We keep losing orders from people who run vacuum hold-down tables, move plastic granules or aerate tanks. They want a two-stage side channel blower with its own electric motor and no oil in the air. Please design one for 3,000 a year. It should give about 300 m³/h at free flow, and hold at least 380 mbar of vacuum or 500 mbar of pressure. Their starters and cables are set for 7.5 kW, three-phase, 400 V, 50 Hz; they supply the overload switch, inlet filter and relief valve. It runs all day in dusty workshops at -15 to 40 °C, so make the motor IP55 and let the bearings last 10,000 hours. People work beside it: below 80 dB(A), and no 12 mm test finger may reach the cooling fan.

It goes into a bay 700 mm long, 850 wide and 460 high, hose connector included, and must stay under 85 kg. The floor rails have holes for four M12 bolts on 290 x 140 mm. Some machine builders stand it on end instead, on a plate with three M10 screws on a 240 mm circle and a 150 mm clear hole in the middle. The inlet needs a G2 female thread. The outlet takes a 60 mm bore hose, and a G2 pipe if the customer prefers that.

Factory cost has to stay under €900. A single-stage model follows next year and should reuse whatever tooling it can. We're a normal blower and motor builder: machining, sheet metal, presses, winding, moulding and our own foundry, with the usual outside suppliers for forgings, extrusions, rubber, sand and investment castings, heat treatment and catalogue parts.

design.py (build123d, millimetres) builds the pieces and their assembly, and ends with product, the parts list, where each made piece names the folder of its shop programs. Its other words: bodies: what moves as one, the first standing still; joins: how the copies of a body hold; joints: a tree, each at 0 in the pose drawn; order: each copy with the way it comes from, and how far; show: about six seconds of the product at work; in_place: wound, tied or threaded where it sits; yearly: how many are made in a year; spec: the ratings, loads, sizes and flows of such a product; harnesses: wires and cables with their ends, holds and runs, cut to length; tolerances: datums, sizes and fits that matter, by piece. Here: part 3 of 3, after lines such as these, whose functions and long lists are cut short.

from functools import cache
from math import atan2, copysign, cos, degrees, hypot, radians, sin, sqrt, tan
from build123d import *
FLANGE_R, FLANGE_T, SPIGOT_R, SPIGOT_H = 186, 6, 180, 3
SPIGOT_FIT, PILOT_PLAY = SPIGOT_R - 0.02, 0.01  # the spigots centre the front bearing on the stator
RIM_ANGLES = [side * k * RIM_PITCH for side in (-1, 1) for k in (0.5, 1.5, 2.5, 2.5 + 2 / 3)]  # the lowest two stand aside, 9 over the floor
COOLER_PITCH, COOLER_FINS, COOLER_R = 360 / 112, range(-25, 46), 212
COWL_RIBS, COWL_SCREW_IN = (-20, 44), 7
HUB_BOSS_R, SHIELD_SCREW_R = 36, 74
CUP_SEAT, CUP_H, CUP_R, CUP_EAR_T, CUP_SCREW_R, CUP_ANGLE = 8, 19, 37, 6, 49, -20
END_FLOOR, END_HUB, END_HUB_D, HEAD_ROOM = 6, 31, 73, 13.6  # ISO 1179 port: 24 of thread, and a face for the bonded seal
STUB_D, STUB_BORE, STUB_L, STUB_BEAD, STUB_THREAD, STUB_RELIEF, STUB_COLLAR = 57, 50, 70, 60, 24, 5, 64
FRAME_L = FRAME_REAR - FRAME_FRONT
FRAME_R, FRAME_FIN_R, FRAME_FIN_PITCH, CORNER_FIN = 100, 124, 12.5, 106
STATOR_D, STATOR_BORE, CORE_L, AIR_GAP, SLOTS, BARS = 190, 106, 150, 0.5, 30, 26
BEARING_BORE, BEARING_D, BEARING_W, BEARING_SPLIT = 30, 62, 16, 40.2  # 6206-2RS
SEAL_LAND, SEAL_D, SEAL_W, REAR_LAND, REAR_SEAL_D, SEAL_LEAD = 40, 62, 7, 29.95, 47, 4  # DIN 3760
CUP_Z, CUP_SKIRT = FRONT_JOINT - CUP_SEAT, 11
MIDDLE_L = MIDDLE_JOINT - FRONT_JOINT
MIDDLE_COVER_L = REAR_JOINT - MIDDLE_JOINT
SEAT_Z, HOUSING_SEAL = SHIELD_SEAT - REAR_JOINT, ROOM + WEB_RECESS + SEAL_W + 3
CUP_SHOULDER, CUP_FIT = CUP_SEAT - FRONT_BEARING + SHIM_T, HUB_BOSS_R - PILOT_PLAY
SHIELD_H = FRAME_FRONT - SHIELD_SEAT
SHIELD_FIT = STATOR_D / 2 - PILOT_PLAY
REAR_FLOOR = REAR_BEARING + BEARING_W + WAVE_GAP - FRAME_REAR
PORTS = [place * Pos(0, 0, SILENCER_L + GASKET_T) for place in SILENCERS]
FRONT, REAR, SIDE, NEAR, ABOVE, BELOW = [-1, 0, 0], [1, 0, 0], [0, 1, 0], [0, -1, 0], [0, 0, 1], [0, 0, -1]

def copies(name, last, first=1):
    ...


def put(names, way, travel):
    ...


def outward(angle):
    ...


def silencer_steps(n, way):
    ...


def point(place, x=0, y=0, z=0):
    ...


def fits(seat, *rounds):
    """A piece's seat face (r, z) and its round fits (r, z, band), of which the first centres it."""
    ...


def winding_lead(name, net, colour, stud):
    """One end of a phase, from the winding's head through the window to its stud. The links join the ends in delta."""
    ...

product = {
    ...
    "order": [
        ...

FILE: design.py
        put("@rotor", REAR, 460),  # the shaft stands upright, on a prop, until the front bearing is on
        {"group": "rear shield", "steps": [{"put": ["Rear shield-1"]}, put("Rear seal-1", FRONT, 70), put("Wave washer-1", FRONT, 60)]},
        put("@rear shield", REAR, 100), put(copies("Rear shield screw", 4), REAR, 70),
        put("Hub shim-1", FRONT, 180), put("Key-1", ABOVE, 20), put("Impeller-1", FRONT, 180), put("Hub shim-2", FRONT, 140),
        put("Spacer sleeve-1", FRONT, 140), put("Middle cover-1", FRONT, 140),
        {"group": "middle", "steps": [{"put": ["Middle housing-1"]}, put("Shaft seal-2", REAR, 30)]},
        put("@middle", FRONT, 120), put("Hub shim-3", FRONT, 90), put("Key-2", ABOVE, 20), put("Impeller-2", FRONT, 90), put("Hub shim-4", FRONT, 40), put("Collar-1", FRONT, 40),
        put("Front cover-1", FRONT, 50), put(copies("Rim washer", len(RIM_ANGLES)), FRONT, 40), put(copies("Rim screw", len(RIM_ANGLES)), FRONT, 150),
        put("Felt ring-1", FRONT, 40), put("Shim-1", FRONT, 40),  # the shoulders of cover and cup hold the front bearing both ways
        put(["Bearing inner ring-1", "Bearing outer ring-1"], FRONT, 40), put("End washer-1", FRONT, 20), put("End screw, thread lock-1", FRONT, 40),
        put("Shim-2", FRONT, 40), put("Bearing cup-1", FRONT, 40), put(copies("Cup screw", 3), FRONT, 40),
        put("Fan-1", REAR, 40), put("Circlip-1", REAR, 30), put("Fan cover-1", REAR, 120),
        *[put(f"Fan cover screw-{k + 1}", outward(90 * k), 20) for k in range(4)],
        put("Support-1", BELOW, 80), put("Base-1", BELOW, 40), put(copies("Base nut", 4), REAR, 40),
        put(copies("Base screw", 4) + ["Support screw-1"], BELOW, 90),
        put("Box gasket-1", ABOVE, 30), put("Terminal box-1", ABOVE, 60), put(copies("Box washer", 4), ABOVE, 70), put(copies("Box screw", 4), ABOVE, 70),
        {"group": "board", "steps": [{"put": ["Terminal board-1"]}, put(copies("Terminal stud", 6), BELOW, 40), put(copies("Terminal nut", 6), ABOVE, 30)]},
        put("@board", ABOVE, 60), put(copies("Board screw", 2), ABOVE, 60), put(copies("Link", 3), ABOVE, 40),
        *[put(washer, ABOVE, 60) for washer in copies("Earth washer", 2)], put(copies("Spring washer", 7), ABOVE, 60),
        put(copies("Terminal nut", 12, 7), ABOVE, 40), put("Earth screw-1", ABOVE, 60), put(["Blanking plug-1", "Cable gland-1"], NEAR, 30),
        put("Lid gasket-1", ABOVE, 40), put("Lid-1", ABOVE, 50), put(copies("Lid washer", 2), ABOVE, 40), put(copies("Lid screw", 2), ABOVE, 40),
        put("Cowl-1", FRONT, 160), *[put(copies("Cowl screw", 2 * n + 2, 2 * n + 1), outward(k * COOLER_PITCH), 20) for n, k in enumerate(COWL_RIBS)],
        *silencer_steps(1, REAR), put(copies("Port stud", 4, 3), SIDE, 50), put("Pad gasket-3", SIDE, 40), put("Silencer socket-1", SIDE, 40),
        {"put": ["Port nut-3"], "path": [[0, 9.5, 0], [0, 0, -60]]}, {"put": ["Port nut-4"], "path": [[0, 9.5, 0], [0, 0, 60]]},
        *silencer_steps(2, SIDE), put("Hose stub-1", SIDE, 30)],
    "tolerances": {
        "Housing": fits((FLANGE_R - 3, 0), (SPIGOT_R, 2, "H7"), (HUB_BOSS_R - PILOT_PLAY, SEAT_Z + 2, "h7")),
        "Middle cover": fits((FLANGE_R - 3, 0), (SPIGOT_FIT, -1.5, "h7"), (SEAL_D / 2 - PILOT_PLAY, MIDDLE_COVER_L + 1.5, "h7")),
        "Middle housing": fits((FLANGE_R - 3, 0), (SPIGOT_R, 2, "H7"), (SEAL_D / 2, MIDDLE_L - 3, "H7")),
        "Front cover": fits((FLANGE_R - 3, 0), (SPIGOT_FIT, -1.5, "h7"), (HUB_BOSS_R, CUP_Z - 5, "H7")),
        "Bearing cup": fits((CUP_R - 0.5, 0), (CUP_FIT, -5, "h7"), (BEARING_D / 2, -5, "H7")),
        "Front shield": fits((FRAME_R - 2, 0), (SHIELD_FIT, -2, "h7"), (HUB_BOSS_R, SHIELD_H - 2, "H7")),
        "Rear shield": fits((FRAME_R - 2, 0), (SHIELD_FIT, -2, "h7"), (BEARING_D / 2, REAR_FLOOR - 8, "H7")),
        "Motor frame": fits((FRAME_R - 2, FRAME_L), (STATOR_D / 2, FRAME_L / 2, "H7"), (STATOR_D / 2, 2.5, "H7"))},
    "harnesses": [winding_lead(name, f"L{k % 3 + 1}", ("brown", "black", "grey")[k % 3], k) for k, name in enumerate(("U1", "V1", "W1", "W2", "U2", "V2"))],
    "show": [{"move": {"spin": 1440}, "seconds": 6, "steady": True}],
    "spec": {  # overload switch, inlet filter and relief valve belong to the installation
        "volts": 400, "watts": 7500, "rpm": 2900, "ip": 55, "grams": 73000, "bar": 0.57, "mbar": 570, "range_c": [-15, 40], "meets": ["air"],
        "vacuum": ["Housing-1", "Middle cover-1", "Middle housing-1", "Front cover-1", "Inlet pipe-1", "Silencer casing-1"],
        "mates": [["Port flange-1", "G2", point(PORTS[0], z=END_HUB), REAR], ["Port flange-2", "G2", point(PORTS[1], z=END_HUB), SIDE], ["Base-1", "holes 290"]],
        "loads": [{"joint": "spin", "newton_metres": 25}, {"in": "Front cover-1", "bar": 0.57}],
        # The ports into and between the stages are the throat; the channel is larger in area, but flat
        "flows": [{"of": "air", "bar": 0.57, "in": point(PORTS[0], z=END_HUB - 4), "out": point(PORTS[1], z=END_HUB + STUB_L - 4), "bore": 45}]},
}
